Plants that make their own compressed air or buy nitrogen need to know how much gas each branch line uses, so that they can find leaks and share out the cost. They need an inline thermal mass flow meter with a local display. It replaces a removable spool piece in a DN 32 line.

Oil and dust settle on the sensing part. A fitter must be able to take it out of a vented line for washing without loosening the pipe flanges. It must go back at the same depth and angle, or the calibration is lost. The display must be readable from either side of the line, and the installer settles this on site without moving pipe or cables. Keys set units and zero. The meter gives 4-20 mA, pulses and RS-485.

The maker is an instrument works with its own machining and welding. Meters are assembled by hand on one bench, and new tooling must pay back within three years.

| Target or limit | Value |
|---|---|
| Yearly volume | 2,000 |
| Cost to make | €300 at most |
| Line flanges | DIN 2633, DN 32 PN 16: four 18 mm holes on 100 mm |
| Line pipe | 42.4 mm outside, 36 mm bore |
| Face to face | 475 ±1.5 mm |
| Working / test pressure | 16 / 24 bar |
| Air flow, standard conditions | 1 to 450 m³/h |
| Gas and surroundings | -20 to 70 °C |
| Room above the pipe's axis, also while the sensing part comes out | 300 mm |
| Push on any point of the display unit | 100 N |
| Supply | 24 V DC ±20 %, 6 W at most |
| Plant cables | M12, A-coded, five pins |
| Enclosure | IP65 |

## Design

**A pipe section of our own**

The brief fixes the two ends of the meter: PN 16 flanges 475 mm apart on a 36 mm bore. Between them I could offer only a boss for the customer to weld into his own pipe. That is cheaper, but the calibration would then rest on a bore I never see: 0.3 mm on 36 mm changes the area by 1.7 %. If pipe and sensor ship as one calibrated set, that error drops out. A one-piece cast body would need a bore machined 475 mm deep, 13 diameters. So I weld a stock 42.4 x 3.2 mm tube between two weld neck flanges, all in 316 stainless.

The sensor stands 275 mm from the inlet face, which gives 7.6 bores of straight pipe ahead of it and 200 mm behind. The longer leg goes upstream because a disturbance arriving at the sensor does the harm.

Cost decides how the flanges start. Turned from 140 mm bar, each begins at 4.9 kg and ends near 1.7 kg. With 4,000 a year I forge the blank, then turn the faces, bore and weld end and drill the holes.

At the 24 bar test the plain pipe carries 2.4 x 36 / (2 x 3.2) = 13.5 MPa. Three times that at the edge of the branch hole is about 40 MPa, far below the roughly 200 MPa at which 316 yields.

**Out for washing, back at the same angle**

A ball valve would let the probe come out under pressure. But even a 50 mm valve raises the head by 50 mm and lengthens the withdrawal by as much, which takes me past the 300 mm of room. The brief allows a vented line, so there is no valve. A taper-threaded probe is short, but tightens at an angle nobody can choose. I take a screwed union: a socket on the pipe, a collar on the probe and a captive M36 x 1.5 nut.

The collar lands metal to metal on the socket, and that sets the depth. A 12.9 mm spigot in the 13 mm bore centres the probe. A 4 mm pin in the collar sets the angle. It stands out 9 mm, exactly as far as the nut's mouth reaches below the collar. At a wrong angle the pin rests on the seat, the union stays 9 mm open and the nut cannot reach the thread.

The seal is a 17 x 2 O-ring in a face groove 1.5 mm deep, squeezed 25 %. Ordinary FKM stiffens near the cold limit, so I specify a low-temperature compound. Pressure over the groove's 21 mm outside diameter lifts the probe with 346 mm² x 1.6 MPa, about 555 N. Half a turn of the nut lets the collar rise 0.75 mm, more than the 0.5 mm of squeeze. Any trapped gas therefore escapes while over four full turns of thread still hold.

**The tip**

Two bought platinum elements on zirconia strips stand side by side across the flow, so neither lies in the other's wake. One reads the gas; the other is held 30 K above it, and the power this takes gives the mass flow. Their sensing ends lie on the pipe's axis, behind a 6 x 12 mm window in a 10 mm guard tube. The strips are cemented into a steatite holder, which leads little heat from one to the other. The holder's lugs sit in notches cut in stem and guard. The stem's notch is cut square to the locating pin after welding, so the angle carries through to the elements.

Behind the holder a bought glass feedthrough, rated for 100 bar, sits against a shoulder in the stem. Line pressure pushes it onto the shoulder, and a laser weld through the 1 mm wall seals it.

**A head for either side of the pipe**

If the whole head turned on its neck, the flow arrows and cable exits would turn too. I keep the housing fixed and turn only the cover. Its six screws lie in a pattern that repeats after 180°, so the installer undoes them, turns the cover and refits it. The display is on a 32° slope.

Housing and cover are injection moulded in polycarbonate. Milling them from solid would turn most of a 97 x 73 x 105 mm block into chips, and two moulds spread over 6,000 meters in three years suit the cost aim better. The moulds ask for 1° of draft, even walls near 3 mm and slides for the housing's rear holes and front label seats.

Push buttons would need openings in a hosed-down cover. I use capacitive keys: conductive foam on the display board, squeezed from 7.5 to 5.5 mm under a closed 2.5 mm roof.

Supply, RS-485 and the current loop fill five pins, and the pulse needs two more, so there are two M12 plugs, both in the rear wall. The heater draws up to 0.25 A at 5 V. Through a linear regulator at 28.8 V that alone would cost 7.2 W, so the main board has a step-down converter.

The housing is clamped on an M20 stud by a nut at 7 Nm, roughly 7 / (0.2 x 0.02) = 1,750 N. A 100 N push at the cover's top, 105 mm up, tips the housing over the boss's edge only if the clamp is below 10.5 Nm / 18.5 mm = 570 N. Against twisting, a stop pin 15.8 mm off centre keys the floor. The worst push, on a plug's cap 54 mm out, loads the pin with 340 N, or about 24 MPa on the plastic.

**Order of assembly**

Flanges and socket are welded to the pipe, passivated and pressure tested. The stem is welded into the union tail, then the nut goes on, because the neck welded above makes it captive. Pins follow, then the tip with its wires, then the guard. Inserts, vent and plugs go into the empty housing, the lower plug first. The housing drops over the neck and is clamped from inside; then come the main board, the harness plugs and the finished cover. Last come the process O-ring, the probe and calibration.

**Against the brief**

- Volume: forged blanks, bar turning and two moulds suit 2,000 a year; the hours on one bench are not worked out.
- Cost: not costed, nor is the tooling's three-year payback; both need quotes. Forged flanges, stock tube, moulded head and bought sensing elements serve it.
- Flanges and line bore: met, to DIN 2633 and 36 mm.
- Face to face: 475 mm by design; weld shrinkage against ±1.5 mm is to be tested, and the pipe's cut length must allow for it.
- Pressure: strength met. The flanges are to PN 16, the pipe sees about 40 MPa, the feedthrough is rated for 100 bar, and the union's 830 N on test plus 9 kN from a 50 Nm nut is about 24 MPa in its thread. Every meter is tested for tightness.
- Flow range: to be tested. I estimate 0.7 W of heat at full flow against 0.74 W available, which is thin; if it falls short, the 30 K rise must come down.
- Temperature: designed for -30 to 80 °C, to be tested. The current loop's transistor is the hot spot, at an estimated 128 °C in 80 °C air.
- Room above the axis: met. The head's top is at 198 mm, and at 264 mm of the 300 mm with the probe lifted clear.
- 100 N push: to be tested. By the figures above the clamp and pin hold when new and warm, with 24 MPa against polycarbonate's 60 MPa. By -20 °C the floor shrinks 0.012 mm more than the stud, about the clamp's whole squeeze, so a spring washer must be added. I have not worked out a push on the window or the strength of a plug. Polycarbonate creeps, so the clamp needs a check after ageing.
- Supply: designed for 5 W; to be tested.
- Cables: met, with two five-pin, A-coded M12 plugs.
- Outputs and keys: wired, but to be tested.
- IP65: to be tested, in both cover positions and with the caps on.
- Washing and display side: met by the union and the turned cover.
- Depth and angle: the collar repeats the depth, but play at pin and spigot leaves about ±0.6°. If that shifts the calibration, the pin's hole must be closer.

I accept some costs. The union nut's stainless thread needs paste against galling. Each cleaning takes a new O-ring, and a line that must run meanwhile needs a closing cap, not designed yet.

Two hazards stay open. Only thread friction holds the union nut, so it needs a lock against vibration. If the feedthrough ever leaks, gas enters the head and leaves through the vent in its floor; how large a leak the vent can pass must be worked out.

design.py (build123d, millimetres) builds the pieces and their assembly, and ends with product, the parts list, where each made piece names the folder of its shop programs. Its other words: bodies: what moves as one, the first standing still; joins: how the copies of a body hold; joints: a tree, each at 0 in the pose drawn; after: joints that move first; holds_by: the pair that keeps a setting, or hand, or load; lifts_off: kept on by its weight, or free to be pulled out; stops: copies that meet at the end of a range; order: each copy with the way it comes from, and how far; show: about six seconds of the product at work; stands: false if it is held, hung or bolted down; mounted: what a wall, door or bench holds; comes_out: pulls right out; along: threaded on before the wire is fixed; in_place: wound, tied or threaded where it sits; yearly: how many are made in a year; spec: the ratings, loads, sizes and flows of such a product; turn: leaves its place by turning; harnesses: wires and cables with their ends, holds and runs, cut to length.

FILE: design.py
from math import cos, radians, sin, tan

from build123d import *


# Measuring section; the gas flows along +X and the probe stands at x = 0
LENGTH, INLET = 475, 275
PIPE_D, BORE = 42.4, 36
FLANGE_D, FLANGE_T, FLANGE_L = 140, 16, 40  # DIN 2633 DN 32 PN 16
FACE_D, FACE_H = 78, 2
HUB_D, HUB_END, HUB_R = 56, 6, 6
BOLT_CIRCLE, BOLT_HOLE, BOLTS, BOLT_START = 100, 18, 4, 45  # the holes straddle the probe's axis
BEAD_W, BEAD_H, FILLET_LEG = 6, 0.6, 3.5
BEVEL, ROOT_FACE = 30, 1  # weld ends
ROOT_D = BORE + 2 * ROOT_FACE
BEVEL_L = (PIPE_D - ROOT_D) / 2 * tan(radians(BEVEL))
EDGE, PLAY = 0.5, 0.2
PIPE_L = LENGTH - 2 * FLANGE_L
PIPE_START = FLANGE_L - INLET
AXIS_Z = FLANGE_D / 2

# Union; heights count from the socket's seat
SEAT = 52  # above the pipe's axis
SOCKET_D, BRANCH_D = 23, 13
SOCKET_L, NOSE_D, NOSE_L, FOOT_H = 32.5, 15, 2, 3  # its nose pilots in the pipe, under a weld bevel
MARK_D, MARK_DEEP, MARK_Z = 3, 1, -19
UNION_M, PITCH, UNION_L = 36, 1.5, 9  # M36 x 1.5, 6H/6g
LEAD = 1  # chamfer at a thread's start
SPIGOT_L = 12
GROOVE_D, GROOVE_W, GROOVE_DEEP = 21, 2.7, 1.5  # face seal for an O-ring 17 x 2; it vents at the nut's first half turn
COLLAR_D, COLLAR_T = 34, 7
PIN_D, PIN_L, PIN_IN, PIN_R = 4, 14, 5, 13.7  # it stands out as far as the nut, whose thread catches only once the pin is in its hole
PRESS, SLIP, PIN_SPARE = 0.02, 0.1, 0.7  # fits, and the room under a pin
NUT_AF, NUT_H, NUT_LIP, NUT_BORE = 46, 20, 4, 28.5  # lip
NUT_RELIEF_D, RELIEF_W = 36.5, 3
NUT_FACE_D, NUT_MOUTH_D, NUT_CHAMFER = 45, 51, 30
NUT_Z = COLLAR_T + NUT_LIP - NUT_H
SHANK_D, TAIL_H = 27, 15
REGISTER_D, REGISTER_L, WIRE_BORE = 12, 3, 6

# Neck; heights count from its seal face under the housing
NECK_H, BOSS_D, BOSS_H, FLATS_AF, FLATS_H = 26, 38, 15, 34, 10
STUD_M, STUD_L, STUD_THREAD = 20, 13.5, 8  # M20 x 1.5
NECK_WASHER, NECK_NUT = (37, 21, 3), (24, 3)
STOP_D, STOP_L, STOP_IN, STOP_R = 4, 12, 8, 15.8  # keys the housing to the probe against 6 Nm

# Probe tip; heights count from the stem's end
STEM_D, STEM_Z, STEM_IN = 10, 13, 8  # it ends 13 above the pipe's axis
STEM_L = SEAT - SPIGOT_L + STEM_IN - STEM_Z
TIP_BORE, SHOULDER_Z = 8, 11
NOTCH_W, NOTCH_DEEP, LUG = 2, 1.8, (1.85, 9.6, 3)  # the holder's lugs key stem, elements and guard to each other
GUARD_L, GUARD_FLOOR, GUARD_LEAD = 21.5, 1.5, 1
PORT_W, PORT_H = 6, 12  # the guard's window
HOLDER_D, HOLDER_H, HOLDER_Z, CEMENT = 7.85, 9, -5, 0.15
CHIP_W, CHIP_T, CHIP_L, CHIP_Y = 2, 0.7, 14.5, 1.5
LEAD_D, LEAD_X, LEAD_L = 0.4, 0.7, 5
HEADER_D, HEADER_H, GLASS_D, HEADER_PIN = 7.95, 5, 5.6, (0.5, 9)  # the feedthrough

# Housing; heights count from its underside
HOUSING_H, DRAFT, FOOT_R = 62, 1, 2.5
WALL, FLOOR, ROOT_R = 3, 4, 0.8
PLAN = (48.5, (40, -34.5), (40, 34.5))  # side ridge, front corner, rear corner
BULGE, CORNER_R = 2, 5
PAD_D, PAD_H, STUD_HOLE = 42, 6, 20.3
RECESS_D, RECESS_H = 25.4, 1.5  # for an O-ring 20 x 2
CORING_W, CORING_DEEP, CORING_SWEEP, CORINGS = 3, 3, 80, (40, 140, 240)
VENT_X, VENT_D, VENT_PATCH = -29, 8, (14, 0.3)
SCREWS = [(26.5 * i, 29.5 * j, 90 * j) for j in (-1, 1) for i in (-1, 1)] + [(42, 0, 0), (-42, 0, 180)]  # x, y, the way its pocket opens
POST_D, INSERT_D, INSERT_L = 9, 4, 6
MAIN_W, MAIN_D, MAIN_Z, BOARD_T, MAIN_EYE = 70, 47, 14.5, 1.6, 12
MAIN_TONGUE = (40, 7)
MAIN_SCREWS = [(31 * i, 19 * j) for i in (-1, 1) for j in (-1, 1)]
CONNECTOR_Z, CONNECTOR_HOLE, SPOT_D, SPOT_DEEP = (49, 24), 16.2, 23, 0.35
CONTACTS = [(1.77, 1.77), (-1.77, 1.77), (-1.77, -1.77), (1.77, -1.77), (0, 0)]  # IEC 61076-2-101, M12 A-coded
CONNECTOR_M, BUSH_M, CONNECTOR_L, CONNECTOR_THREAD, CONNECTOR_TAIL, BUSH_AF = 12, 16, 16, 8, 9, 13.5
CAP_L = 10
LABEL_T = 0.2
BADGE, ARROWS, RATING = (18, 17), (28, 8), (15, 39)
BADGE_Z, ARROWS_Z, RATING_Z, RATING_Y = 41, 21, 32.5, 16

# Cover; heights count from its rim
COVER_H, SKIRT_H, BLEND = 43, 4, 2
SKIRT_T, ROOF, POCKET_WALL = 3.5, 2.5, 2.2
CROWN = (44.5, (35, -28), (34, 27))  # the plan at the cover's top
SLOPE = 32
PANEL = Plane((0, -2.5, 29.5), x_dir=(1, 0, 0), z_dir=(0, -sin(radians(SLOPE)), cos(radians(SLOPE))))  # origin in the screen's middle
POCKET_W, POCKET_Z, FLARE, FLARE_H = 8, 6, 18, 20
FLARE_Z = (35, 35, 22, 22)  # rear and side pockets
SEAL_IN, SEAL_W, SEAL_H, CHANNEL_W, CHANNEL_DEEP = 1.75, 1, 2, 1.5, 1.6
SEAL_LOOP, SEAL_BEND = 6.6, 1.2  # the gasket's way round each screw
NUBS, NUB_D, NUB_H = 24, 1.8, 1  # they grip the channel's flanks
SCREEN, WINDOW, WINDOW_R = (44, 37), (50, 43), 1
WINDOW_T, SEAT_DEEP = 1.5, 1.5
KEY, KEY_X, KEY_Y, EMBOSS = (12.5, 10.5), 11.3, -31, 0.3
KEYS = [(-KEY_X, KEY_Y), (KEY_X, KEY_Y)]
SYMBOLS = [[(-3, -3), (3, -3), (0, 2.5)],  # up, enter
           [(-4, -1), (-1.5, -3), (-1.5, -1.7), (4, -1.7), (4, 2.5), (2.6, 2.5), (2.6, -0.3), (-1.5, -0.3), (-1.5, 1)]]
ELECTRODE, ELECTRODE_T = (10, 8), 7.5  # squeezed to 5.5 under the roof
DISPLAY, BOARD_DROP = (48, 41, 5), 8
DISPLAY_BOARD, DISPLAY_BOARD_Y, TONGUE, BOARD_HOLE = (63, 46), -2, (36, 16), 2.5
DISPLAY_PINS = [(2.54 * (k - 4), 18.5) for k in range(9)]
DISPLAY_SCREWS = [(28 * i, y) for i in (-1, 1) for y in (-2, -20)]
DISPLAY_NETS = ["+3V3", "GND", "LIGHT", "LCD_DC", "LCD_CS", "SCK", "LCD_RESET", "MOSI", "KEY_UP", "KEY_ENTER"]
PILOT_D, PILOT_DEEP, SCREW_BOSS_D = 1.9, 6, 4.8  # for screws 2.2 x 6.5 in polycarbonate
WASHER_T = 1.5
PANEL_NUT = (19, 2.8)

UP = (Align.CENTER, Align.CENTER, Align.MIN)
DOWN = (Align.CENTER, Align.CENTER, Align.MAX)
LEAN, UPRIGHT = tan(radians(DRAFT)), tan(radians(SLOPE + DRAFT))


def turned(*points):
    """A half section (r, z) turned about Z."""
    with BuildPart() as body:
        with BuildSketch(Plane.XZ):
            Polygon(*points, align=None)
        revolve(axis=Axis.Z)
    return body.part


def plan(inset=0, sizes=PLAN):
    """The head's outline: a ridge at each side, front and back gently bowed."""
    ridge, (fx, fy), (rx, ry) = sizes
    with BuildSketch() as outline:
        with BuildLine():
            Polyline((fx, fy), (ridge, 0), (rx, ry))
            ThreePointArc((rx, ry), (0, ry + BULGE), (-rx, ry))
            Polyline((-rx, ry), (-ridge, 0), (-fx, fy))
            ThreePointArc((-fx, fy), (0, fy - BULGE), (fx, fy))
        make_face()
        fillet(outline.vertices(), CORNER_R)
        if inset:
            offset(amount=-inset)
    return outline.sketch


def screw_bays(width):
    """A round-ended strip from each cover screw out through the wall."""
    with BuildSketch() as bays:
        with Locations(*[Location((x, y), way) for x, y, way in SCREWS]):
            SlotCenterPoint((POCKET_W / 2, 0), (0, 0), width)
    return bays.sketch


def wall_seat(side, z):
    """A flat seat sunk in the housing's front (side -1) or back (side 1)."""
    y = PLAN[2][1] + BULGE - (HOUSING_H - z) * LEAN - SPOT_DEEP
    return Plane((0, side * y, z), x_dir=(-side, 0, 0), z_dir=(0, side, -LEAN))


def rating_seat():
    """The housing's left rear wall, where the rating plate sticks."""
    ridge, _, (x, y) = PLAN
    along = Vector(ridge - x, y).normalized()
    out = Vector(-along.Y, along.X)
    middle = Vector(-ridge, 0, RATING_Z) + along * RATING_Y - out * (HOUSING_H - RATING_Z) * LEAN
    return Plane(middle, x_dir=-along, z_dir=out - Vector(0, 0, LEAN))


def key_outline(w, h):
    """A key's pad, its upper right corner swept wider."""
    with BuildSketch() as pad:
        Rectangle(w, h)
        fillet(pad.vertices().sort_by_distance((w, h))[1:], 2)
        fillet(pad.vertices().sort_by_distance((w, h))[0], 4)
    return pad.sketch


def sheet_outline(w, h):
    with BuildSketch() as sheet:
        RectangleRounded(w, h, WINDOW_R)
    return sheet.sketch


def make_flange():
    r, neck = FLANGE_D / 2, PIPE_D / 2
    with BuildPart() as flange:
        with BuildSketch(Plane.XZ) as section:
            Polygon((ROOT_D / 2, FLANGE_L), (BORE / 2, FLANGE_L), (BORE / 2, 0), (FACE_D / 2, 0), (FACE_D / 2 + EDGE, FACE_H),
                    (r - EDGE, FACE_H), (r, FACE_H + EDGE), (r, FLANGE_T - EDGE), (r - EDGE, FLANGE_T),
                    (HUB_D / 2, FLANGE_T), (neck, FLANGE_L - HUB_END), (neck, FLANGE_L - BEVEL_L), align=None)
            fillet(section.vertices().sort_by_distance((HUB_D / 2, FLANGE_T, 0))[0], HUB_R)
        revolve(axis=Axis.Z)
        with PolarLocations(BOLT_CIRCLE / 2, BOLTS, BOLT_START):
            Hole(BOLT_HOLE / 2)
    return flange.part


def make_pipe():
    with BuildPart() as pipe:
        with Locations(Plane.YZ.offset(PIPE_START)):
            add(turned((BORE / 2, 0), (ROOT_D / 2, 0), (PIPE_D / 2, BEVEL_L), (PIPE_D / 2, PIPE_L - BEVEL_L), (ROOT_D / 2, PIPE_L), (BORE / 2, PIPE_L)))
        with Locations((0, 0, SEAT)):
            CounterBoreHole(BRANCH_D / 2, NOSE_D / 2, SOCKET_L, SEAT)
    return pipe.part


def make_socket():
    r, bore, nose = UNION_M / 2, BRANCH_D / 2, (NOSE_D - SLIP) / 2
    with BuildPart() as socket:
        add(turned((bore, -SOCKET_L), (nose, -SOCKET_L), (nose, NOSE_L - SOCKET_L), (SOCKET_D / 2, NOSE_L + FOOT_H - SOCKET_L),
                   (SOCKET_D / 2, -UNION_L), (r - LEAD, -UNION_L), (r, LEAD - UNION_L), (r, -LEAD), (r - LEAD, 0), (bore + EDGE, 0), (bore, -LEAD)))
        add(make_ring(GROOVE_D, GROOVE_D - 2 * GROOVE_W, -GROOVE_DEEP), mode=Mode.SUBTRACT)
        with Locations((PIN_R, 0)):  # for the locating pin
            Hole((PIN_D + PLAY) / 2)
        with Locations(Plane.XZ.offset(SOCKET_D / 2) * Pos(0, MARK_Z)):  # a blind spot on the side that the housing's front faces
            Hole(MARK_D / 2, MARK_DEEP)
    return socket.part


def make_butt_bead():
    """Filler metal in the vee between pipe and flange."""
    r = PIPE_D / 2
    with BuildPart() as bead:
        with BuildSketch():
            with BuildLine():
                Polyline((-BEAD_W / 2, r), (-BEVEL_L, r), (0, ROOT_D / 2), (BEVEL_L, r), (BEAD_W / 2, r))
                ThreePointArc((BEAD_W / 2, r), (0, r + BEAD_H), (-BEAD_W / 2, r))
            make_face()
        revolve(axis=Axis.X)
    return bead.part


def make_branch_bead():
    """Filler metal under the socket's bevel, and the fillet that follows the saddle."""
    foot = SEAT - SOCKET_L + NOSE_L
    with BuildPart() as bead:
        Cylinder(SOCKET_D / 2 + FILLET_LEG, SEAT, align=UP)
        Cylinder(PIPE_D / 2 + FILLET_LEG, PIPE_D, rotation=(0, 90, 0), mode=Mode.INTERSECT)
        fillet(bead.faces().sort_by(Axis.Z)[-1].edges(), FILLET_LEG - EDGE)
        Cylinder(SOCKET_D / 2, SEAT, align=UP)
        Cylinder(PIPE_D / 2, PIPE_D, rotation=(0, 90, 0), mode=Mode.SUBTRACT)
        add(turned((0, 0), (NOSE_D / 2, 0), (NOSE_D / 2, foot), (SOCKET_D / 2, foot + FOOT_H), (SOCKET_D / 2, SEAT), (0, SEAT)), mode=Mode.SUBTRACT)
    return bead.part


def make_union_nut():
    r, lip = UNION_M / 2, NUT_H - NUT_LIP
    reach = 0.6 * NUT_AF
    rise, drop = [(reach - d / 2) * tan(radians(NUT_CHAMFER)) for d in (NUT_MOUTH_D, NUT_FACE_D)]
    with BuildPart() as nut:
        add(turned((r + EDGE, 0), (NUT_MOUTH_D / 2, 0), (reach, rise), (reach, NUT_H - drop), (NUT_FACE_D / 2, NUT_H),
                   (NUT_BORE / 2, NUT_H), (NUT_BORE / 2, lip), (NUT_RELIEF_D / 2, lip), (NUT_RELIEF_D / 2, lip - RELIEF_W),
                   (r, lip - RELIEF_W), (r, EDGE)))
        with BuildSketch():
            RegularPolygon(NUT_AF / 2, 6, major_radius=False)
        extrude(amount=NUT_H, mode=Mode.INTERSECT)
    return nut.part


def make_union_tail():
    spigot, register, stem = (BRANCH_D - SLIP) / 2, (REGISTER_D - SLIP) / 2, (STEM_D + SLIP) / 2
    with BuildPart() as tail:
        add(turned((stem, -SPIGOT_L), (spigot - EDGE, -SPIGOT_L), (spigot, EDGE - SPIGOT_L),
                   (spigot, 0), (COLLAR_D / 2, 0), (COLLAR_D / 2, COLLAR_T), (SHANK_D / 2, COLLAR_T),
                   (SHANK_D / 2, TAIL_H - PLAY), (SHANK_D / 2 - PLAY, TAIL_H), (register, TAIL_H), (register, TAIL_H + REGISTER_L),
                   (WIRE_BORE / 2, TAIL_H + REGISTER_L), (WIRE_BORE / 2, STEM_IN - SPIGOT_L), (stem, STEM_IN - SPIGOT_L)))
        with Locations((PIN_R, 0)):
            Cylinder((PIN_D - PRESS) / 2, PIN_IN + PIN_SPARE, align=UP, mode=Mode.SUBTRACT)
    return tail.part


def make_neck():
    boss, stud, bore = BOSS_D / 2, STUD_M / 2, WIRE_BORE / 2
    seat = REGISTER_L + EDGE - NECK_H
    with BuildPart() as neck:
        add(turned((REGISTER_D / 2, EDGE - NECK_H), (REGISTER_D / 2 + EDGE, -NECK_H),
                   (SHANK_D / 2 - PLAY, -NECK_H), (SHANK_D / 2, PLAY - NECK_H), (SHANK_D / 2, -BOSS_H),
                   (boss - EDGE, -BOSS_H), (boss, EDGE - BOSS_H), (boss, -EDGE), (boss - EDGE, 0),
                   (stud, 0), (stud, STUD_L - LEAD), (stud - LEAD, STUD_L),
                   (bore + EDGE, STUD_L), (bore, STUD_L - EDGE), (bore, seat), (REGISTER_D / 2, seat)))
        with Locations((0, 0, -BOSS_H)):  # spanner flats
            with GridLocations(0, FLATS_AF + BOSS_D, 1, 2):
                Box(BOSS_D, BOSS_D, FLATS_H, align=UP, mode=Mode.SUBTRACT)
        with Locations((STOP_R, 0)):
            Cylinder((STOP_D - PRESS) / 2, STOP_IN + PIN_SPARE, align=DOWN, mode=Mode.SUBTRACT)
    return neck.part


def make_stem():
    with BuildPart() as stem:
        Cylinder(STEM_D / 2, STEM_L, align=UP)
        Hole(WIRE_BORE / 2)
        Cylinder(TIP_BORE / 2, SHOULDER_Z, align=UP, mode=Mode.SUBTRACT)  # the line presses the feedthrough against this shoulder
        Box(NOTCH_W, 2 * STEM_D, NOTCH_DEEP, align=UP, mode=Mode.SUBTRACT)  # cut after welding, square to the locating pin
    return stem.part


def make_guard():
    with BuildPart() as guard:
        Cylinder(STEM_D / 2, GUARD_L, align=DOWN)
        chamfer(guard.edges().sort_by(Axis.Z)[0], GUARD_LEAD)
        Hole(TIP_BORE / 2, GUARD_L - GUARD_FLOOR)
        Box(NOTCH_W, 2 * STEM_D, NOTCH_DEEP, align=DOWN, mode=Mode.SUBTRACT)
        with BuildSketch(Plane.YZ):
            with Locations((0, -STEM_Z)):
                SlotOverall(PORT_H, PORT_W, rotation=90)
        extrude(amount=STEM_D, both=True, mode=Mode.SUBTRACT)
    return guard.part


def make_holder():
    """The elements stand on the floors of two slots, and their leads go on through."""
    with BuildPart() as holder:
        with Locations((0, 0, HOLDER_Z)):
            Cylinder(HOLDER_D / 2, HOLDER_H, align=UP)
        Box(*LUG)
        with GridLocations(0, 2 * CHIP_Y, 1, 2):
            Box(CHIP_W + 2 * CEMENT, CHIP_T + 2 * CEMENT, HOLDER_H, align=DOWN, mode=Mode.SUBTRACT)
        with GridLocations(2 * LEAD_X, 2 * CHIP_Y, 2, 2):
            Hole(LEAD_D / 2 + CEMENT)
    return holder.part


def make_element():
    """Platinum film on the last 3 mm of a zirconia strip, which leads little heat to its root; two leads."""
    with BuildPart() as element:
        Box(CHIP_W, CHIP_T, CHIP_L, align=DOWN)
        with GridLocations(2 * LEAD_X, 0, 2, 1):
            Cylinder(LEAD_D / 2, LEAD_L, align=UP)
    return element.part


def make_feedthrough_glass():
    with BuildPart() as glass:
        Cylinder(GLASS_D / 2, HEADER_H, align=DOWN)
        with GridLocations(2 * LEAD_X, 2 * CHIP_Y, 2, 2):
            Hole(HEADER_PIN[0] / 2)
    return glass.part


def make_feedthrough_pins():
    d, length = HEADER_PIN
    with BuildPart() as pins:
        with GridLocations(2 * LEAD_X, 2 * CHIP_Y, 2, 2):
            Cylinder(d / 2, length, align=UP)
    return pins.part


def housing_room():
    with BuildPart() as room:
        for z in (FLOOR, HOUSING_H):
            with BuildSketch(Plane.XY.offset(z)):
                add(plan(WALL + (HOUSING_H - z) * LEAN))
        loft(ruled=True)
        fillet(room.edges().group_by(Axis.Z)[0], ROOT_R)
        split(bisect_by=wall_seat(1, 0).offset(-WALL), keep=Keep.BOTTOM)  # flat for the connectors' nuts
        with BuildSketch(Plane.XY.offset(HOUSING_H)):  # posts for the inserts
            add(screw_bays(POST_D))
        extrude(amount=-HOUSING_H, taper=-0.6, mode=Mode.SUBTRACT)
    return room.part


def make_housing():
    with BuildPart() as housing:
        for z in (0, HOUSING_H):
            with BuildSketch(Plane.XY.offset(z)):
                add(plan((HOUSING_H - z) * LEAN))
        loft(ruled=True)
        fillet(housing.edges().group_by(Axis.Z)[0], FOOT_R)
        add(housing_room(), mode=Mode.SUBTRACT)
        with Locations(*[(x, y) for x, y, _ in SCREWS]):  # the posts are cored from both ends
            Cone(2.2, 1.85, 31, align=UP, mode=Mode.SUBTRACT)
            with Locations((0, 0, HOUSING_H)):
                Cone(1.7, INSERT_D / 2 + PRESS, 28, align=DOWN, mode=Mode.SUBTRACT)
        with Locations(*[(x, y, FLOOR) for x, y in MAIN_SCREWS]):  # bosses for the main board
            Cone(SCREW_BOSS_D / 2 + PLAY, SCREW_BOSS_D / 2, MAIN_Z - FLOOR, align=UP)
            Cone(PILOT_D / 2 - 0.1, PILOT_D / 2, MAIN_Z - FLOOR, align=UP, mode=Mode.SUBTRACT)
        with Locations((0, 0, FLOOR)):  # pad for the neck
            Cone(PAD_D / 2 + WALL, PAD_D / 2, PAD_H - FLOOR, align=UP)
        Cylinder(STUD_HOLE / 2, PAD_H, align=UP, mode=Mode.SUBTRACT)
        Cylinder(RECESS_D / 2, RECESS_H, align=UP, mode=Mode.SUBTRACT)
        with Locations((STOP_R, 0)):
            Cylinder((STOP_D + SLIP) / 2, STOP_L - STOP_IN + EDGE, align=UP, mode=Mode.SUBTRACT)
        for start in CORINGS:
            with BuildSketch():
                with BuildLine(mode=Mode.PRIVATE):
                    arc = CenterArc((0, 0), STOP_R, start, CORING_SWEEP)
                SlotArc(arc, CORING_W)
            extrude(amount=CORING_DEEP, taper=DRAFT, mode=Mode.SUBTRACT)
        with Locations((VENT_X, 0)):
            Cone(VENT_D / 2, VENT_D / 2 + FLOOR * LEAN, FLOOR, align=UP, mode=Mode.SUBTRACT)
        for z in CONNECTOR_Z:
            with Locations(wall_seat(1, z)):
                Cylinder(SPOT_D / 2, WALL, align=UP, mode=Mode.SUBTRACT)
            with BuildSketch(wall_seat(1, z)):  # two flats keep the plug from turning
                Circle(CONNECTOR_HOLE / 2)
                Rectangle(BUSH_AF + PLAY, SPOT_D, mode=Mode.INTERSECT)
            extrude(amount=-WALL - 1, mode=Mode.SUBTRACT)
        for (w, h), z in ((BADGE, BADGE_Z), (ARROWS, ARROWS_Z)):
            with BuildSketch(wall_seat(-1, z)):
                add(sheet_outline(w + 2 * PLAY, h + 2 * PLAY))
            extrude(amount=WALL, mode=Mode.SUBTRACT)
    return housing.part


def cover_form(side, roof):
    """The cover's outside, or with a side wall and a roof taken off, the room in it."""
    with BuildPart() as form:
        for z, outline in ((0, plan(side)), (SKIRT_H, plan(side + SKIRT_H * LEAN)), (COVER_H, plan(roof, CROWN))):
            with BuildSketch(Plane.XY.offset(z)):
                add(outline)
        loft(ruled=True)
        split(bisect_by=PANEL.offset(-roof), keep=Keep.BOTTOM)
        if roof:
            split(bisect_by=Plane.XY.offset(COVER_H - roof), keep=Keep.BOTTOM)
        fillet([e for e in form.edges() if e.bounding_box().min.Z > SKIRT_H + 1], ROOT_R if roof else BLEND)
    return form.part


def screw_pockets(grow, floor):
    """Six notches for the cover screws; the deep ones flare for the driver."""
    r = POCKET_W / 2 + grow
    with BuildPart() as pockets:
        for x, y, way in SCREWS:
            with BuildSketch(Location((x, y, floor), (0, 0, way))):
                SlotCenterPoint((POCKET_W, 0), (0, 0), 2 * r)
            extrude(amount=COVER_H, taper=-DRAFT)
        with Locations(*[(x, y, z) for (x, y, _), z in zip(SCREWS[2:], FLARE_Z)]):
            Cone(r, r + FLARE_H * tan(radians(FLARE)), FLARE_H, align=UP)
    return pockets.part


def cover_room():
    with BuildPart() as room:
        add(cover_form(SKIRT_T, ROOF))
        add(screw_pockets(POCKET_WALL, 0), mode=Mode.SUBTRACT)
    return room.part


def seal_line():
    """The gasket's way round the rim; it leaves the screws outside."""
    with BuildSketch() as way:
        add(plan(SEAL_IN))
        add(screw_bays(SEAL_LOOP), mode=Mode.SUBTRACT)
        rim = plan(SEAL_IN).wire()
        fillet([v for v in way.vertices(Select.LAST) if rim.distance_to(v) < PLAY], SEAL_BEND)
    return way.sketch


def rim_loop(width, height):
    """The gasket, or its channel."""
    way = seal_line()
    with BuildPart() as loop:
        with BuildSketch():
            offset(way, width / 2)
            offset(way, -width / 2, mode=Mode.SUBTRACT)
        extrude(amount=height)
    return loop.part


def screen_opening():
    with BuildPart() as opening:
        with BuildSketch(PANEL.offset(-SEAT_DEEP)):
            RectangleRounded(*SCREEN, EDGE)
        extrude(amount=SEAT_DEEP - ROOF)
    return opening.part


def make_cover():
    rise = BOARD_DROP - ROOF + EDGE
    with BuildPart() as cover:
        add(cover_form(0, 0))
        add(cover_room(), mode=Mode.SUBTRACT)
        add(screw_pockets(0, POCKET_Z), mode=Mode.SUBTRACT)
        with Locations(*[(x, y) for x, y, _ in SCREWS]):
            Cone(1.7, 1.8, POCKET_Z, align=UP, mode=Mode.SUBTRACT)
        add(rim_loop(CHANNEL_W, CHANNEL_DEEP), mode=Mode.SUBTRACT)
        for x, y in DISPLAY_SCREWS:  # bosses, their upper flank upright so that they leave the core
            for up in (0, rise):
                run = PLAY + up * UPRIGHT
                with BuildSketch(PANEL.offset(up - BOARD_DROP)):
                    SlotCenterPoint((x, y + run / 2), (x, y), SCREW_BOSS_D + 4 * up * LEAN)
            loft(ruled=True)
        with Locations(PANEL.offset(-BOARD_DROP)):
            with Locations(*DISPLAY_SCREWS):
                Cylinder(PILOT_D / 2, PILOT_DEEP, align=UP, mode=Mode.SUBTRACT)
        for up in (0, 2 * SEAT_DEEP):  # the window's seat, its upper flank upright so that it leaves the cavity
            with BuildSketch(PANEL.offset(up - SEAT_DEEP)):
                with Locations((0, up * UPRIGHT / 2)):
                    add(sheet_outline(WINDOW[0] + 2 * PLAY, WINDOW[1] + 2 * PLAY + up * UPRIGHT))
        loft(ruled=True, mode=Mode.SUBTRACT)
        add(screen_opening(), mode=Mode.SUBTRACT)
        for place, symbol in zip(KEYS, SYMBOLS):  # the keys are embossed, and sense a finger through the closed roof
            with BuildSketch(PANEL * Pos(place)):
                add(key_outline(*KEY))
            extrude(amount=EMBOSS, dir=(0, 0, 1))
            with BuildSketch(PANEL * Pos(place)):
                Polygon(*symbol, align=None)
            extrude(amount=2 * EMBOSS, dir=(0, 0, 1))
    return cover.part


def make_gasket():
    way = seal_line().wire()
    with BuildPart() as gasket:
        add(rim_loop(SEAL_W, SEAL_H))
        with Locations(*[way @ (k / NUBS) + (0, 0, SEAL_H / 2) for k in range(NUBS)]):
            Cylinder(NUB_D / 2, NUB_H)
    return gasket.part


def make_sheet(size, thickness):
    """The window, a label, or a key's electrode."""
    with BuildPart() as sheet:
        with BuildSketch():
            add(sheet_outline(*size))
        extrude(amount=thickness)
    return sheet.part


def make_main_board():
    with BuildPart() as board:
        with BuildSketch() as outline:
            Rectangle(MAIN_W, MAIN_D)
            with Locations((0, -MAIN_D / 2)):  # tongue between the front posts
                Rectangle(*MAIN_TONGUE, align=(Align.CENTER, Align.MAX))
            fillet(outline.vertices(), 2)
            Circle(MAIN_EYE / 2, mode=Mode.SUBTRACT)
        extrude(amount=BOARD_T)
        with Locations(*MAIN_SCREWS):
            Hole(BOARD_HOLE / 2)
    return board.part


def make_display_board():
    with BuildPart() as board:
        with BuildSketch() as outline:
            with Locations((0, DISPLAY_BOARD_Y)):
                Rectangle(*DISPLAY_BOARD)
            with Locations((0, KEY_Y + 3)):  # tongue under the keys
                Rectangle(*TONGUE)
            fillet(outline.vertices(), 1.5)
        extrude(amount=BOARD_T)
        with Locations(*DISPLAY_SCREWS):
            Hole(BOARD_HOLE / 2)
        with Locations(*DISPLAY_PINS):
            Hole(0.5)
    return board.part


def make_display():
    with BuildPart() as display:
        Box(*DISPLAY, align=UP)
        with Locations(*DISPLAY_PINS):
            Box(0.6, 0.6, 3, align=DOWN)
    return display.part


def make_connector_shell():
    """M12 x 1 panel plug to IEC 61076-2-101, on an M16 x 1.5 bush with two flats."""
    with BuildPart() as shell:
        with BuildSketch():
            RegularPolygon(10.5, 6, major_radius=False)
        extrude(amount=4)
        Cylinder(11.3, 4, align=UP, mode=Mode.INTERSECT)
        Cylinder(9.9, 1.1, align=UP, mode=Mode.SUBTRACT)  # for its O-ring
        with Locations((0, 0, -CONNECTOR_TAIL)):
            Cylinder(BUSH_M / 2, CONNECTOR_TAIL + 4, align=UP)
        with GridLocations(BUSH_AF + BUSH_M, 0, 2, 1):
            Box(BUSH_M, BUSH_M, CONNECTOR_TAIL, align=DOWN, mode=Mode.SUBTRACT)
        Cylinder(CONNECTOR_M / 2, CONNECTOR_L, align=UP)
        Hole(4.3)
    return shell.part


def make_connector_insert():
    with BuildPart() as insert:
        with Locations((0, 0, -CONNECTOR_TAIL)):
            Cylinder(4.3, CONNECTOR_TAIL + 7, align=UP)
        with Locations(*CONTACTS):
            Hole(0.5)
    return insert.part


def make_connector_pins():
    with BuildPart() as pins:
        with Locations(*[(x, y, -CONNECTOR_TAIL) for x, y in CONTACTS]):
            Cylinder(0.5, CONNECTOR_TAIL + 13, align=UP)
    return pins.part


def make_connector_cap():
    """Keeps a plug sealed until its cable goes on."""
    with BuildPart() as cap:
        Cylinder(7.5, CAP_L, align=UP)
        chamfer(cap.edges().sort_by(Axis.Z)[-1], EDGE)
        Cylinder(CONNECTOR_M / 2, CONNECTOR_THREAD, align=UP, mode=Mode.SUBTRACT)
    return cap.part


def make_lock_nut(d, flats, height):
    with BuildPart() as nut:
        with BuildSketch():
            RegularPolygon(flats / 2, 6, major_radius=False)
        extrude(amount=height)
        Hole(d / 2)
    return nut.part


def make_ring(outside, inside, height):
    """A washer, an insert or a sleeve."""
    with BuildPart() as ring:
        with BuildSketch():
            Circle(outside / 2)
            Circle(inside / 2, mode=Mode.SUBTRACT)
        extrude(amount=height)
    return ring.part


def make_vent():
    """It lets the head breathe, so that no leak can build up pressure in it."""
    d, thickness = VENT_PATCH
    with BuildPart() as patch:
        Cylinder(d / 2, thickness, align=DOWN)
    return patch.part


def make_o_ring(bore, cord):
    with BuildPart() as ring:
        Torus((bore + cord) / 2, cord / 2)
    return ring.part


def make_pin(d, length):
    with BuildPart() as pin:
        Cylinder(d / 2, length, align=UP)
        chamfer(pin.edges().filter_by(GeomType.CIRCLE), d / 10)
    return pin.part


def make_screw(d, length, head_d, head_h):
    """A pan head screw with a cross recess."""
    with BuildPart() as screw:
        Cylinder(head_d / 2, head_h, align=UP)
        fillet(screw.edges().sort_by(Axis.Z)[-1], 0.55 * head_h)
        Cylinder(d / 2, length, align=DOWN)
        with Locations((0, 0, head_h)):
            for turn in (0, 90):
                Box(d, d / 4, head_h, rotation=(0, 0, turn), mode=Mode.SUBTRACT)
    return screw.part

AXIS = Pos(0, 0, AXIS_Z)
TIP = AXIS * Pos(0, 0, STEM_Z)
UNION = AXIS * Pos(0, 0, SEAT)
HEAD = UNION * Pos(0, 0, TAIL_H + NECK_H)
RIM = HEAD * Pos(0, 0, HOUSING_H)
FRONT = RIM * PANEL.location
BOARD = FRONT * Pos(0, 0, -BOARD_DROP)
PORTS = [HEAD * wall_seat(1, z).location for z in CONNECTOR_Z]

if __name__ == "__main__":
    flange, element = make_flange(), make_element()
    board_screw = make_screw(2.2, 6.5, 4.2, 1.8)
    assembly = Compound(children=[
        AXIS * make_pipe(),  # Pipe-1
        Location((-INLET, 0, AXIS_Z), (0, 90, 0)) * flange,  # Flange-1
        Location((LENGTH - INLET, 0, AXIS_Z), (0, -90, 0)) * flange,  # Flange-2
        UNION * make_socket(),  # Branch socket-1
        *[AXIS * Pos(x, 0) * make_butt_bead() for x in (PIPE_START, PIPE_START + PIPE_L)],  # Butt bead
        AXIS * make_branch_bead(),  # Branch bead-1
        UNION * Pos(0, 0, NUT_Z) * make_union_nut(),  # Union nut-1
        UNION * make_union_tail(),  # Union tail-1
        UNION * Pos(0, 0, -GROOVE_DEEP / 2) * make_o_ring(17, 2),  # Process O-ring-1
        UNION * Pos(PIN_R, 0, PIN_IN - PIN_L) * make_pin(PIN_D, PIN_L),  # Locating pin-1
        TIP * make_stem(),  # Stem-1
        TIP * make_guard(),  # Tip guard-1
        TIP * make_holder(),  # Element holder-1
        TIP * Pos(0, -CHIP_Y) * element,  # Heated element-1
        TIP * Pos(0, CHIP_Y) * element,  # Reference element-1
        TIP * Pos(0, 0, SHOULDER_Z) * make_ring(HEADER_D, GLASS_D, -HEADER_H),  # Feedthrough-1
        TIP * Pos(0, 0, SHOULDER_Z) * make_feedthrough_glass(),  # Feedthrough glass-1
        TIP * Pos(0, 0, LEAD_L) * make_feedthrough_pins(),  # Feedthrough pins-1
        HEAD * make_neck(),  # Neck-1
        HEAD * Pos(STOP_R, 0, -STOP_IN) * make_pin(STOP_D, STOP_L),  # Stop pin-1
        HEAD * Pos(0, 0, RECESS_H / 2) * make_o_ring(STUD_M, 2),  # Neck O-ring-1
        HEAD * make_housing(),  # Housing-1
        HEAD * Pos(0, 0, PAD_H) * make_ring(*NECK_WASHER),  # Neck washer-1
        HEAD * Pos(0, 0, PAD_H + NECK_WASHER[2]) * make_lock_nut(STUD_M, *NECK_NUT),  # Neck nut-1
        HEAD * Pos(VENT_X, 0) * make_vent(),  # Vent membrane-1
        *[port * make_connector_shell() for port in PORTS],  # Connector shell
        *[port * make_connector_insert() for port in PORTS],  # Connector insert
        *[port * make_connector_pins() for port in PORTS],  # Connector pins
        *[port * Pos(0, 0, 0.55) * make_o_ring(16, 1.5) for port in PORTS],  # Connector O-ring
        *[port * Location((0, 0, -WALL), (180, 0, 0)) * make_lock_nut(BUSH_M, *PANEL_NUT) for port in PORTS],  # Connector nut
        *[port * Pos(0, 0, CONNECTOR_L - CONNECTOR_THREAD) * make_connector_cap() for port in PORTS],  # Connector cap
        HEAD * Pos(0, 0, MAIN_Z) * make_main_board(),  # Main board-1
        *[HEAD * Pos(x, y, MAIN_Z + BOARD_T) * board_screw for x, y in MAIN_SCREWS],  # Board screw
        HEAD * wall_seat(-1, BADGE_Z).location * make_sheet(BADGE, LABEL_T),  # Badge label-1
        HEAD * wall_seat(-1, ARROWS_Z).location * make_sheet(ARROWS, LABEL_T),  # Flow label-1
        HEAD * rating_seat().location * make_sheet(RATING, LABEL_T),  # Rating label-1
        *[RIM * Pos(x, y) * make_ring(INSERT_D, 3, -INSERT_L) for x, y, _ in SCREWS],  # Insert
        RIM * Pos(0, 0, (CHANNEL_DEEP - SEAL_H) / 2) * make_gasket(),  # Cover gasket-1
        RIM * make_cover(),  # Cover-1
        *[RIM * Pos(x, y, POCKET_Z) * make_ring(6, 3.1, WASHER_T) for x, y, _ in SCREWS],  # Fibre washer
        *[RIM * Pos(x, y, POCKET_Z + WASHER_T) * make_screw(3, 12, 5.6, 2.4) for x, y, _ in SCREWS],  # Cover screw
        FRONT * Pos(0, 0, -SEAT_DEEP) * make_sheet(WINDOW, WINDOW_T),  # Window-1
        BOARD * Pos(0, 0, -BOARD_T) * make_display_board(),  # Display board-1
        BOARD * make_display(),  # Display-1
        *[BOARD * Pos(*key, (BOARD_DROP - ROOF - ELECTRODE_T) / 2) * make_sheet(ELECTRODE, ELECTRODE_T) for key in KEYS],  # Key electrode
        *[BOARD * Location((x, y, -BOARD_T), (180, 0, 0)) * board_screw for x, y in DISPLAY_SCREWS],  # Board screw
    ])


def at(frame, x=0, y=0, z=0):
    return [round(v, 3) for v in (frame * Pos(x, y, z)).position]


def copies(name, last, first=1):
    return [f"{name}-{k}" for k in range(first, last + 1)]


def thread(male, d, z0, z1, pitch=PITCH):
    return {"male": male, "d": d, "pitch": pitch, "from": [0, 0, z0], "to": [0, 0, z1]}


def steel(folder, **more):
    return {"folder": folder, "material": "stainless steel 316", "finish": "stainless steel", **more}


def put(names, way, travel):
    return {"put": [names] if isinstance(names, str) else names, "from": list(way), "travel": travel}


def leads(k):
    return {"on": f"Connector pins-{k + 1}", "by": "lead", "at": at(PORTS[k], z=-CONNECTOR_TAIL), "out": list(-REAR),
            "pins": {str(n + 1): at(PORTS[k], x, y, -CONNECTOR_TAIL) for n, (x, y) in enumerate(CONTACTS)}}


def main_plug(reference, **more):
    return {"board": "Main board-1", "ref": reference, "after": "Board screw-1", **more}


ABOVE, BELOW, OUT, REAR = (0, 0, 1), (0, 0, -1), PANEL.z_dir, wall_seat(1, 0).z_dir
M12 = "panel plug M12 A, 5 pins, front mount M16x1.5 with flats, potted leads, 60 V, 4 A, IP67"
HEADER = "glass-to-metal feedthrough, 4 pins, weld-in 316L body 8 x 5, 100 bar"
FILLER = {"bought": "TIG filler rod ER316L, as laid", "material": "stainless steel 316", "finish": "stainless steel"}
ELEMENTS, FEEDTHROUGH = ["Heated element-1", "Reference element-1"], ["Feedthrough-1", "Feedthrough glass-1", "Feedthrough pins-1"]
PIN_TOP = LEAD_L + HEADER_PIN[1]
LIFT, COVER_LIFT = 66, 16  # the tip clears the socket, the cover the rim
NUT_OFF, SCREW_OFF = 360 * UNION_L / PITCH, 3600
UNDONE = {f"screw {k}": SCREW_OFF for k in range(1, 7)}

product = {
    "name": "Inline thermal mass flow meter DN 32 PN 16",
    "yearly": 2000,
    "pieces": {
        "Pipe": steel("pipe"),
        "Flange": steel("flange"),
        "Butt bead": FILLER,
        "Branch bead": FILLER,
        "Branch socket": steel("branch_socket", threads=[thread(True, UNION_M, -UNION_L, 0)]),
        "Union nut": steel("union_nut", threads=[thread(False, UNION_M, 0, NUT_H - NUT_LIP - RELIEF_W)]),  # 50 Nm at most, with paste against galling
        "Union tail": steel("union_tail"),
        "Neck": steel("neck", threads=[thread(True, STUD_M, STUD_L - STUD_THREAD, STUD_L)]),
        "Stem": steel("stem"),
        "Tip guard": steel("tip_guard"),
        "Element holder": {"folder": "element_holder", "material": "ceramic steatite", "finish": "white ceramic"},
        "Housing": {"folder": "housing", "material": "PC", "finish": "#d5d6d0 plastic"},
        "Cover": {"folder": "cover", "material": "PC", "finish": "#3fbf94 plastic"},
        "Cover gasket": {"folder": "cover_gasket", "material": "silicone", "finish": "grey rubber"},
        "Key electrode": {"folder": "key_electrode", "material": "foam", "finish": "grey rubber"},  # a nickel-plated, conductive grade
        "Window": {"folder": "window", "material": "PC", "finish": "clear"},
        "Badge label": {"folder": "badge_label", "material": "PET", "finish": "white plastic"},
        "Flow label": {"folder": "flow_label", "material": "PET", "finish": "white plastic"},
        "Rating label": {"folder": "rating_label", "material": "PET", "finish": "#b4b8bc plastic"},
        "Main board": {"folder": "main_board", "material": "FR4", "finish": "green plastic"},
        "Display board": {"folder": "display_board", "material": "FR4", "finish": "green plastic"},
        "Heated element": {"bought": "platinum thin-film sensor Pt20 on zirconia ceramic, self-heated 5 V 1.2 W", "material": "ceramic", "finish": "white ceramic", "grams": 0.13},
        "Reference element": {"bought": "platinum thin-film sensor Pt1000 on zirconia ceramic", "material": "ceramic", "finish": "white ceramic", "grams": 0.13},
        "Display": {"bought": "graphic LCD module 2.2 inch, SPI, LED backlight, 3.3 V 0.15 W", "material": "glass", "finish": "#3f8ad8 plastic", "grams": 16},
        "Feedthrough": {"bought": HEADER, "material": "stainless steel 316L", "finish": "stainless steel", "grams": 1},
        "Feedthrough glass": {"bought": HEADER, "material": "glass", "finish": "clear", "grams": 0.3},
        "Feedthrough pins": {"bought": HEADER, "material": "nickel alloy", "finish": "gold", "grams": 0.06},
        "Vent membrane": {"bought": "self-adhesive vent 14 x 8, porous membrane on a polyester backing, IP67", "material": "PET", "finish": "white plastic", "grams": 0.03},
        "Connector shell": {"bought": M12, "material": "brass", "finish": "nickel", "grams": 20,
                            "threads": [thread(True, BUSH_M, -CONNECTOR_TAIL, 0), thread(True, CONNECTOR_M, CONNECTOR_L - CONNECTOR_THREAD, CONNECTOR_L, 1)]},
        "Connector insert": {"bought": M12, "material": "pa66", "finish": "black plastic", "grams": 1},
        "Connector pins": {"bought": M12, "material": "brass", "finish": "gold", "grams": 0.7},
        "Connector cap": {"bought": "sealing cap for M12 panel plugs, IP67", "material": "pa66", "finish": "black plastic", "grams": 1,
                          "threads": [thread(False, CONNECTOR_M, 0, CONNECTOR_THREAD, 1)]},
        "Connector nut": {"bought": "thin panel nut M16x1.5, hexagon 19, 2.8 thick, brass", "material": "brass", "finish": "nickel", "grams": 3,
                          "threads": [thread(False, BUSH_M, 0, PANEL_NUT[1])]},
        "Neck nut": {"bought": "hex lock nut M20x1.5, 24 across flats, 3 high", "material": "brass", "finish": "nickel", "grams": 5.3,
                     "threads": [thread(False, STUD_M, 0, NECK_NUT[1])]},
        "Neck washer": {"bought": "ISO7089 M20", "material": "stainless steel 304", "finish": "stainless steel"},
        "Process O-ring": {"bought": "ORING 17x2", "material": "rubber FKM"},  # a low-temperature compound for -30 C
        "Neck O-ring": {"bought": "ORING 20x2", "material": "rubber NBR"},
        "Connector O-ring": {"bought": "ORING 16x1.5", "material": "rubber NBR"},
        "Locating pin": {"bought": "ISO2338 4x14", "material": "stainless steel 316", "finish": "stainless steel"},
        "Stop pin": {"bought": "ISO2338 4x12", "material": "stainless steel 316", "finish": "stainless steel"},
        "Insert": {"bought": "INSERT M3x6"},
        "Cover screw": {"bought": "ISO7045 M3x12", "material": "stainless steel 304", "finish": "stainless steel"},
        "Fibre washer": {"bought": "red fibre washer M3, 6 x 1.5", "material": "vulcanised fibre", "finish": "#a8523c plastic", "grams": 0.04},
        "Board screw": {"bought": "TAPPING 2.2x6.5"},
    },
    "bodies": {
        "section": ["Pipe-1", "Flange-1", "Flange-2", "Branch socket-1", "Butt bead-1", "Butt bead-2", "Branch bead-1", "Process O-ring-1"],
        "nut": ["Union nut-1"],
        "probe": ["Union tail-1", "Locating pin-1", "Stem-1", "Tip guard-1", "Element holder-1", *ELEMENTS, *FEEDTHROUGH,
                  "Neck-1", "Stop pin-1", "Neck O-ring-1", "Neck washer-1", "Neck nut-1", "Housing-1", "Vent membrane-1",
                  "Main board-1", "Badge label-1", "Flow label-1", "Rating label-1", *copies("Board screw", 4), *copies("Insert", 6),
                  *[c for part in ("shell", "insert", "pins", "O-ring", "nut", "cap") for c in copies(f"Connector {part}", 2)]],
        "display": ["Cover-1", "Cover gasket-1", "Window-1", "Display board-1", "Display-1",
                    *copies("Key electrode", 2), *copies("Board screw", 8, 5), *copies("Fibre washer", 6)],
        **{name: [screw] for name, screw in zip(UNDONE, copies("Cover screw", 6))},
    },
    "joins": [
        *[[*pair, "weld"] for name, bead in (("Flange-1", "Butt bead-1"), ("Flange-2", "Butt bead-2"), ("Branch socket-1", "Branch bead-1"))
          for pair in ((name, "Pipe-1"), (bead, "Pipe-1"), (bead, name))],  # TIG through the root, argon inside
        ["Neck-1", "Union tail-1", "weld"], ["Stem-1", "Union tail-1", "weld"], ["Tip guard-1", "Stem-1", "weld"],  # laser
        ["Feedthrough-1", "Stem-1", "weld"],  # laser, all round through the stem's 1 mm wall; leak tested at 24 bar
        ["Feedthrough glass-1", "Feedthrough-1", "press"],  # a compression seal: its maker shrinks the body onto the molten glass
        ["Locating pin-1", "Union tail-1", "press"], ["Stop pin-1", "Neck-1", "press"],
        *[[name, "Element holder-1", "glue"] for name in (*ELEMENTS, "Stem-1")],  # ceramic cement
        *[[name, "Feedthrough pins-1", "solder"] for name in ELEMENTS],  # varnished
        ["Neck nut-1", "Neck-1", "glue"],  # 7 Nm; the thread locker is a dry coat, so that none runs onto the polycarbonate
        *[[name, "Housing-1", "press"] for name in copies("Insert", 6)],  # knurled and melted in
        *[[name, "Housing-1", "glue"] for name in ("Badge label-1", "Flow label-1", "Rating label-1", "Vent membrane-1")],
        *[[f"Connector insert-{k}", f"Connector shell-{k}", "press"] for k in (1, 2)],  # sealed in by the plug's maker
        ["Cover gasket-1", "Cover-1", "press"],  # by its nubs
        ["Window-1", "Cover-1", "glue"], ["Display-1", "Display board-1", "glue"],  # adhesive film, not drawn
        *[[name, "Display board-1", "glue"] for name in copies("Key electrode", 2)],  # conductive adhesive
        ["Display-1", "Display board-1", "solder"],
    ],
    "joints": [
        {"name": "nut", "type": "screw", "on": "section", "moves": "nut", "at": at(UNION), "axis": ABOVE, "pitch": PITCH, "range": [0, NUT_OFF], "comes_out": True},
        {"name": "lift", "type": "slide", "on": "section", "moves": "probe", "at": at(UNION), "axis": ABOVE, "range": [0, LIFT],
         "after": {"nut": NUT_OFF}, "comes_out": True, "holds_by": "hand"},  # the freed nut comes away on the tail's collar
        # with its six screws undone, the cover is lifted and put back facing the other way; housing and flow arrows stay with the probe
        {"name": "display", "type": "turn-slide", "on": "probe", "moves": "display", "at": at(RIM), "axis": ABOVE,
         "range": {"slide": [0, COVER_LIFT], "turn": [0, 180]}, "after": {**UNDONE, "display.slide": COVER_LIFT}, "comes_out": True, "lifts_off": True},
        *[{"name": name, "type": "screw", "on": "probe", "moves": name, "at": at(RIM, x, y), "axis": ABOVE, "pitch": 0.5, "range": [0, SCREW_OFF],
           "comes_out": True} for name, (x, y, _) in zip(UNDONE, SCREWS)],
    ],
    "stops": [{"joint": "lift", "at": 0, "between": ["Union tail-1", "Branch socket-1"]},
              {"joint": "nut", "at": 0, "between": ["Union nut-1", "Union tail-1"]},
              {"joint": "display.slide", "at": 0, "between": ["Cover-1", "Housing-1"]}],
    "order": [
        {"put": ["Pipe-1"]}, put("Flange-1", (-1, 0, 0), 30), put("Flange-2", (1, 0, 0), 30), put("Branch socket-1", ABOVE, 30),
        {"put": ["Butt bead-1", "Butt bead-2", "Branch bead-1"], "in_place": "poured"},  # melted into the joints
        {"group": "probe", "steps": [
            {"put": ["Union tail-1"]}, put("Stem-1", BELOW, 20), put("Union nut-1", ABOVE, 40), put("Neck-1", ABOVE, 20),
            put("Locating pin-1", BELOW, 25), put("Stop pin-1", ABOVE, 20),
            {"group": "tip", "steps": [{"put": ["Element holder-1"]}, put(ELEMENTS, BELOW, 20), put(FEEDTHROUGH, ABOVE, 10)]},
            put("@tip", BELOW, 25), put("Tip guard-1", BELOW, 30), put("Neck O-ring-1", ABOVE, 20),
            {"group": "housing", "steps": [  # the plugs are tightened in the empty housing, the lower one first
                {"put": ["Housing-1"]}, put(copies("Insert", 6), ABOVE, 15), put("Vent membrane-1", BELOW, 10), put(copies("Connector O-ring", 2), REAR, 10),
                *[step for k in (2, 1) for step in (put([f"Connector {part}-{k}" for part in ("shell", "insert", "pins")], REAR, 20),
                                                    {"put": [f"Connector nut-{k}"], "path": [list(-REAR * 10), [0, 0, 60]]})],
                put(copies("Connector cap", 2), REAR, 15)]},
            put("@housing", ABOVE, 20), put("Neck washer-1", ABOVE, 70), put("Neck nut-1", ABOVE, 70),
            put("Main board-1", ABOVE, 60), put(copies("Board screw", 4), ABOVE, 60),
            {"group": "cover", "steps": [
                {"put": ["Cover-1"]}, put("Window-1", OUT, 15),
                {"group": "display", "steps": [{"put": ["Display board-1"]}, put(copies("Key electrode", 2), OUT, 10), put("Display-1", OUT, 10)]},
                {"put": ["@display"], "path": [list(-OUT * 3), [0, 0, -50]]}, put(copies("Board screw", 8, 5), -OUT, 45), put("Cover gasket-1", BELOW, 10)]},
            put("@cover", ABOVE, 30), put(copies("Fibre washer", 6), ABOVE, 50), put(copies("Cover screw", 6), ABOVE, 60),
            put(["Badge label-1", "Flow label-1"], (0, -1, 0), 10), put("Rating label-1", (-1, 0, 0), 10)]},
        put("Process O-ring-1", ABOVE, 10), put("@probe", ABOVE, 70),
    ],
    "harnesses": [
        {"name": "Probe", "after": "Feedthrough pins-1",  # its plug goes on once the wires are through the neck, and passes housing, nut and board
         "ends": {"tip": {"on": "Feedthrough pins-1", "by": "solder", "at": at(TIP, z=PIN_TOP), "out": ABOVE,  # each joint is sleeved
                          "pins": {str(n): at(TIP, i * LEAD_X, j * CHIP_Y, PIN_TOP) for n, (i, j) in enumerate(((-1, -1), (1, -1), (-1, 1), (1, 1)), 1)}},
                  "main": main_plug("J3", fitted_in_place=True)},
         "holds": {"mouth": {"by": "glue", "on": "Neck-1", "at": at(HEAD, -1.8, 0, STUD_L - 3), "along": ABOVE, "after": "Tip guard-1"}},
         "runs": [{"via": ["tip", 80, "mouth", 85, at(HEAD, -2, 0, 30), at(HEAD, 6, -4, 44), at(HEAD, 22, -4, 46), at(HEAD, 22, 0, 36), "main"], "cover": "twisted"}],
         "wires": [["+5V", "main.1", "tip.1", "AWG30 PTFE red", 0.25], ["HEATER", "main.2", "tip.2", "AWG30 PTFE orange", 0.25],
                   ["LOW>HEATER", "main.3", "tip.2", "AWG30 PTFE yellow", 0.001], ["TOP>+5V", "main.4", "tip.1", "AWG30 PTFE brown", 0.001],  # sense leads
                   ["GAS", "main.5", "tip.3", "AWG30 PTFE white", 0.001], ["GAS_LOW", "main.6", "tip.4", "AWG30 PTFE black", 0.001]]},
        {"name": "Supply and bus", "after": "Connector nut-1",
         "ends": {"a": leads(0), "main": main_plug("J1")},
         "runs": [["a", 58, at(HEAD, -8, 12, 44), "main"]],
         "wires": [[net, f"a.{k}", f"main.{k}", f"AWG26 {colour}", amps] for k, (net, colour, amps) in enumerate(
             [("VIN", "brown", 0.2), ("RS_A", "white", 0.05), ("GND", "blue", 0.2), ("RS_B", "black", 0.05), ("IOUT", "grey", 0.02)], 1)]},
        {"name": "Pulse", "after": "Connector nut-2",
         "ends": {"b": leads(1), "main": main_plug("J2")},
         "runs": [["b", 55, at(HEAD, 10, 13, 35), "main"]],
         "wires": [["PULSE_A", "b.4", "main.1", "AWG26 black", 0.02], ["PULSE_B", "b.5", "main.2", "AWG26 grey", 0.02]]},
        {"name": "Display", "after": "Board screw-1",
         "ends": {"main": main_plug("J4"), "lcd": {"board": "Display board-1", "ref": "J1"}},
         "runs": [["main", 125, at(HEAD, -16, -18, 36), at(HEAD, 18, -14, 46), at(HEAD, 12, 4, 60), "lcd"]],
         "wires": [[net, f"main.{k}", f"lcd.{k}", f"AWG28 {'red' if k == 1 else 'grey'}", 0.05] for k, net in enumerate(DISPLAY_NETS, 1)]},
    ],
    "show": [{"light": True, "seconds": 1}, {"move": UNDONE, "seconds": 0.6}, {"move": {"display.slide": COVER_LIFT}, "seconds": 0.3},
             {"move": {"display.turn": 180}, "seconds": 0.9}, {"move": {"display.turn": 0}, "seconds": 0.9},
             {"move": {"display.slide": 0}, "seconds": 0.3}, {"move": dict.fromkeys(UNDONE, 0), "seconds": 0.6},
             {"move": {"nut": NUT_OFF}, "seconds": 1}, {"move": {"lift": UNION_L}, "seconds": 0.5}],
    "stands": False,
    "mounted": ["Flange-1", "Flange-2"],
    "spec": {
        "size": [LENGTH, FLANGE_D, at(RIM, z=COVER_H)[2]], "grams": 5400, "volts": 24, "watts": 5, "ip": 65, "bar": 16, "range_c": [-30, 80],
        # the flanges are DIN 2633 DN 32 PN 16, named by their bolt circle
        "mates": [["Flange-1", "PCD 100", [-INLET, 0, AXIS_Z], [-1, 0, 0]], ["Flange-2", "PCD 100", [LENGTH - INLET, 0, AXIS_Z], [1, 0, 0]],
                  *[[name, "M12x1"] for name in copies("Connector shell", 2)]],
        "wetted": ["Flange-1", "Flange-2", "Pipe-1", "Branch socket-1", "Union tail-1", "Process O-ring-1", "Stem-1", "Tip guard-1",
                   "Element holder-1", *ELEMENTS, *FEEDTHROUGH],
        "meets": ["compressed air", "N2"],
        "hot": {"Heated element-1": 110},  # 30 K over the hottest gas
        "flows": [{"of": "air", "bar": 16, "in": [2 - INLET, 0, AXIS_Z], "out": [LENGTH - INLET - 2, 0, AXIS_Z], "bore": 32}],  # the area left beside the probe, as a round hole
        "loads": [{"in": "Pipe-1", "bar": 16}, {"in": "Branch socket-1", "bar": 16}, {"on": "Union tail-1", "newtons": 555, "way": ABOVE},
                  {"on": "Cover-1", "newtons": 200, "way": [0, -1, 0]},
                  {"on": "Housing-1", "newtons": 125, "way": [0, 1, 0], "at": at(HEAD, 48, 0, HOUSING_H / 2)}],  # 6 Nm about the neck
    },
}
